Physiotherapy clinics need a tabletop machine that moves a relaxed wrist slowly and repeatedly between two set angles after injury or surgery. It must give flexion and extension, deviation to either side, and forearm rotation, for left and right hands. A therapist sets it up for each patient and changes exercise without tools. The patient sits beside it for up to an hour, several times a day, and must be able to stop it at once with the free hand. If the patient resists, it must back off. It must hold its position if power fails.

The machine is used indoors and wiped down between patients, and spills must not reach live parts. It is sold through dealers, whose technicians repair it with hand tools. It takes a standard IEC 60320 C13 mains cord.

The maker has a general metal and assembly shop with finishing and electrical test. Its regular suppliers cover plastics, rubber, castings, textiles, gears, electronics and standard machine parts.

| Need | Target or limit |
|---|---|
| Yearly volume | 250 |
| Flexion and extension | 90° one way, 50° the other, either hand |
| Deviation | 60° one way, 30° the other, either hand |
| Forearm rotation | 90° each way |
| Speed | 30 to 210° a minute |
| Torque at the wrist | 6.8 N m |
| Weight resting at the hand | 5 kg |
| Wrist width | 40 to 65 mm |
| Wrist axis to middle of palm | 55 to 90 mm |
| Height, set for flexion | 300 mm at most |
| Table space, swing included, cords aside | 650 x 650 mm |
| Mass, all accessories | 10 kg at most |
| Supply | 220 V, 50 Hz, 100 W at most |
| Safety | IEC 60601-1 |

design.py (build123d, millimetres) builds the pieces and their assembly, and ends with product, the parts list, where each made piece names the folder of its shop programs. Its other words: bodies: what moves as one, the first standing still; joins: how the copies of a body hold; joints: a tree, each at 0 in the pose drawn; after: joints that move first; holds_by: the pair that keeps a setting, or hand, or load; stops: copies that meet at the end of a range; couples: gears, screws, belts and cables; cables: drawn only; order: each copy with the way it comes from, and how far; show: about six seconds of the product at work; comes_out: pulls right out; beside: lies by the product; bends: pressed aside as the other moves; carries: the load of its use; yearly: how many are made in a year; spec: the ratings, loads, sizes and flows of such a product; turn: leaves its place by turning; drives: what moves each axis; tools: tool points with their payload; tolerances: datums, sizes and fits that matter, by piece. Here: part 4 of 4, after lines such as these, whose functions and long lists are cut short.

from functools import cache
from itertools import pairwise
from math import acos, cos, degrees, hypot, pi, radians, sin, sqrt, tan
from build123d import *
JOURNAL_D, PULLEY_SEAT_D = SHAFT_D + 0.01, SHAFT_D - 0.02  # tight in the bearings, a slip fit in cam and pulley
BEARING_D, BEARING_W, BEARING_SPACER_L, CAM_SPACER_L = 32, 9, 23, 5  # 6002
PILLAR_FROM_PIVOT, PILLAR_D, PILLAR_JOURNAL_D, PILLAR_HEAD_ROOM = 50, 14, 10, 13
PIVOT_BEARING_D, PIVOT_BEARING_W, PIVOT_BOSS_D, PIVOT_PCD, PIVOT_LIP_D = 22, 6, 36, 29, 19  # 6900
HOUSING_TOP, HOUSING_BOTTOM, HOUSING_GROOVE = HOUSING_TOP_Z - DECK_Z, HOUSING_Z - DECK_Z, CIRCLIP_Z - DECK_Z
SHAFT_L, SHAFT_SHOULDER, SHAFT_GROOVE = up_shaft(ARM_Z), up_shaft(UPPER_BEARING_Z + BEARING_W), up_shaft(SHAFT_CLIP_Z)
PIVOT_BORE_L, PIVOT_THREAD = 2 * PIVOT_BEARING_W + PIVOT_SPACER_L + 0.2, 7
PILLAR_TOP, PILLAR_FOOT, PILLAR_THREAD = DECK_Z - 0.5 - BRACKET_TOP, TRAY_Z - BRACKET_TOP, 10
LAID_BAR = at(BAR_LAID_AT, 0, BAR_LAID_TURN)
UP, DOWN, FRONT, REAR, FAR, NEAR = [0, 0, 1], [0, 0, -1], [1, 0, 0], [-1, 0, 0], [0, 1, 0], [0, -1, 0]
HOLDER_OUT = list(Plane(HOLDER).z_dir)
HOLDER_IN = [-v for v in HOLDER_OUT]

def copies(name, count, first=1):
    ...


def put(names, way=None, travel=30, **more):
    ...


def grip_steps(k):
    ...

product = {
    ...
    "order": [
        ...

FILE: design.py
        {"group": "handset", "steps": [
            put("Handset front-1"), put("Display-1", HOLDER_IN, 20),
            {"group": "keys", "steps": [put("Handset board-1"), put([*copies("Round key", 3), *copies("Square key", 2)], HOLDER_OUT, 10)]},
            put(["@keys"], HOLDER_IN, 25), put("Lead sleeve-1", HOLDER_IN, 15), put("Handset back-1", HOLDER_IN, 15), put(copies("Handset screw", 4), HOLDER_IN, 20), put("Fascia-1", HOLDER_OUT, 10)]},
        put(["@handset"], FRONT, 110), put(["Lead plug-1", "Mains plug-1"], REAR, 25),
        {"group": "rotation bar", "steps": [put("Rotation bar-1"), put("Rotation post-1", list(Plane(LAID_BAR).x_dir), 10), put("Rotation stand-1", UP, 10), put("Slider-2", UP, 10)]},
        put(["@rotation bar"], UP, 30),
        {"group": "rotation yoke", "steps": [put("Rotation yoke-1"), *grip_steps(2)]},
        put(["@rotation yoke"], UP, 30),
    ],
    "show": [{"move": {"wrist": 90}, "seconds": 1.1}, {"move": {"wrist": -50}, "seconds": 1.4}, {"move": {"wrist": 0, "grip knob": 720}, "seconds": 0.6},
             {"move": {"grip.turn": 90, "pad screw 1": 4320, "pad screw 2": 4320}, "seconds": 0.8}, {"move": {"grip knob": 0}, "seconds": 0.2},
             {"move": {"wrist": -30}, "seconds": 0.4}, {"move": {"wrist": 60}, "seconds": 1}],
    "tolerances": {
        "Output shaft": {"general": "ISO 2768-mK", "features": [{"at": [JOURNAL_D / 2, 0, SHAFT_SHOULDER - BEARING_W / 2], "size": "js6", "ra": 0.8}]},
        "Bearing housing": {"general": "ISO 2768-mK", "features": [{"at": [BEARING_D / 2, 0, HOUSING_BOTTOM / 2], "size": "H7", "ra": 1.6}]},
        "Pivot boss": {"general": "ISO 2768-mK", "features": [{"at": [PIVOT_BEARING_D / 2, 0, PIVOT_BORE_L / 2], "size": "H7", "ra": 1.6}]},
        "Pillar": {"general": "ISO 2768-mK", "features": [{"at": [PILLAR_JOURNAL_D / 2, 0, PILLAR_TOP / 2], "size": "h6", "ra": 0.8}]},
    },
    "spec": {"grams": 8000, "size": [None, None, 270], "volts": 220, "watts": 100, "loads": [{"joint": "wrist", "newton_metres": 6.8}]},
}
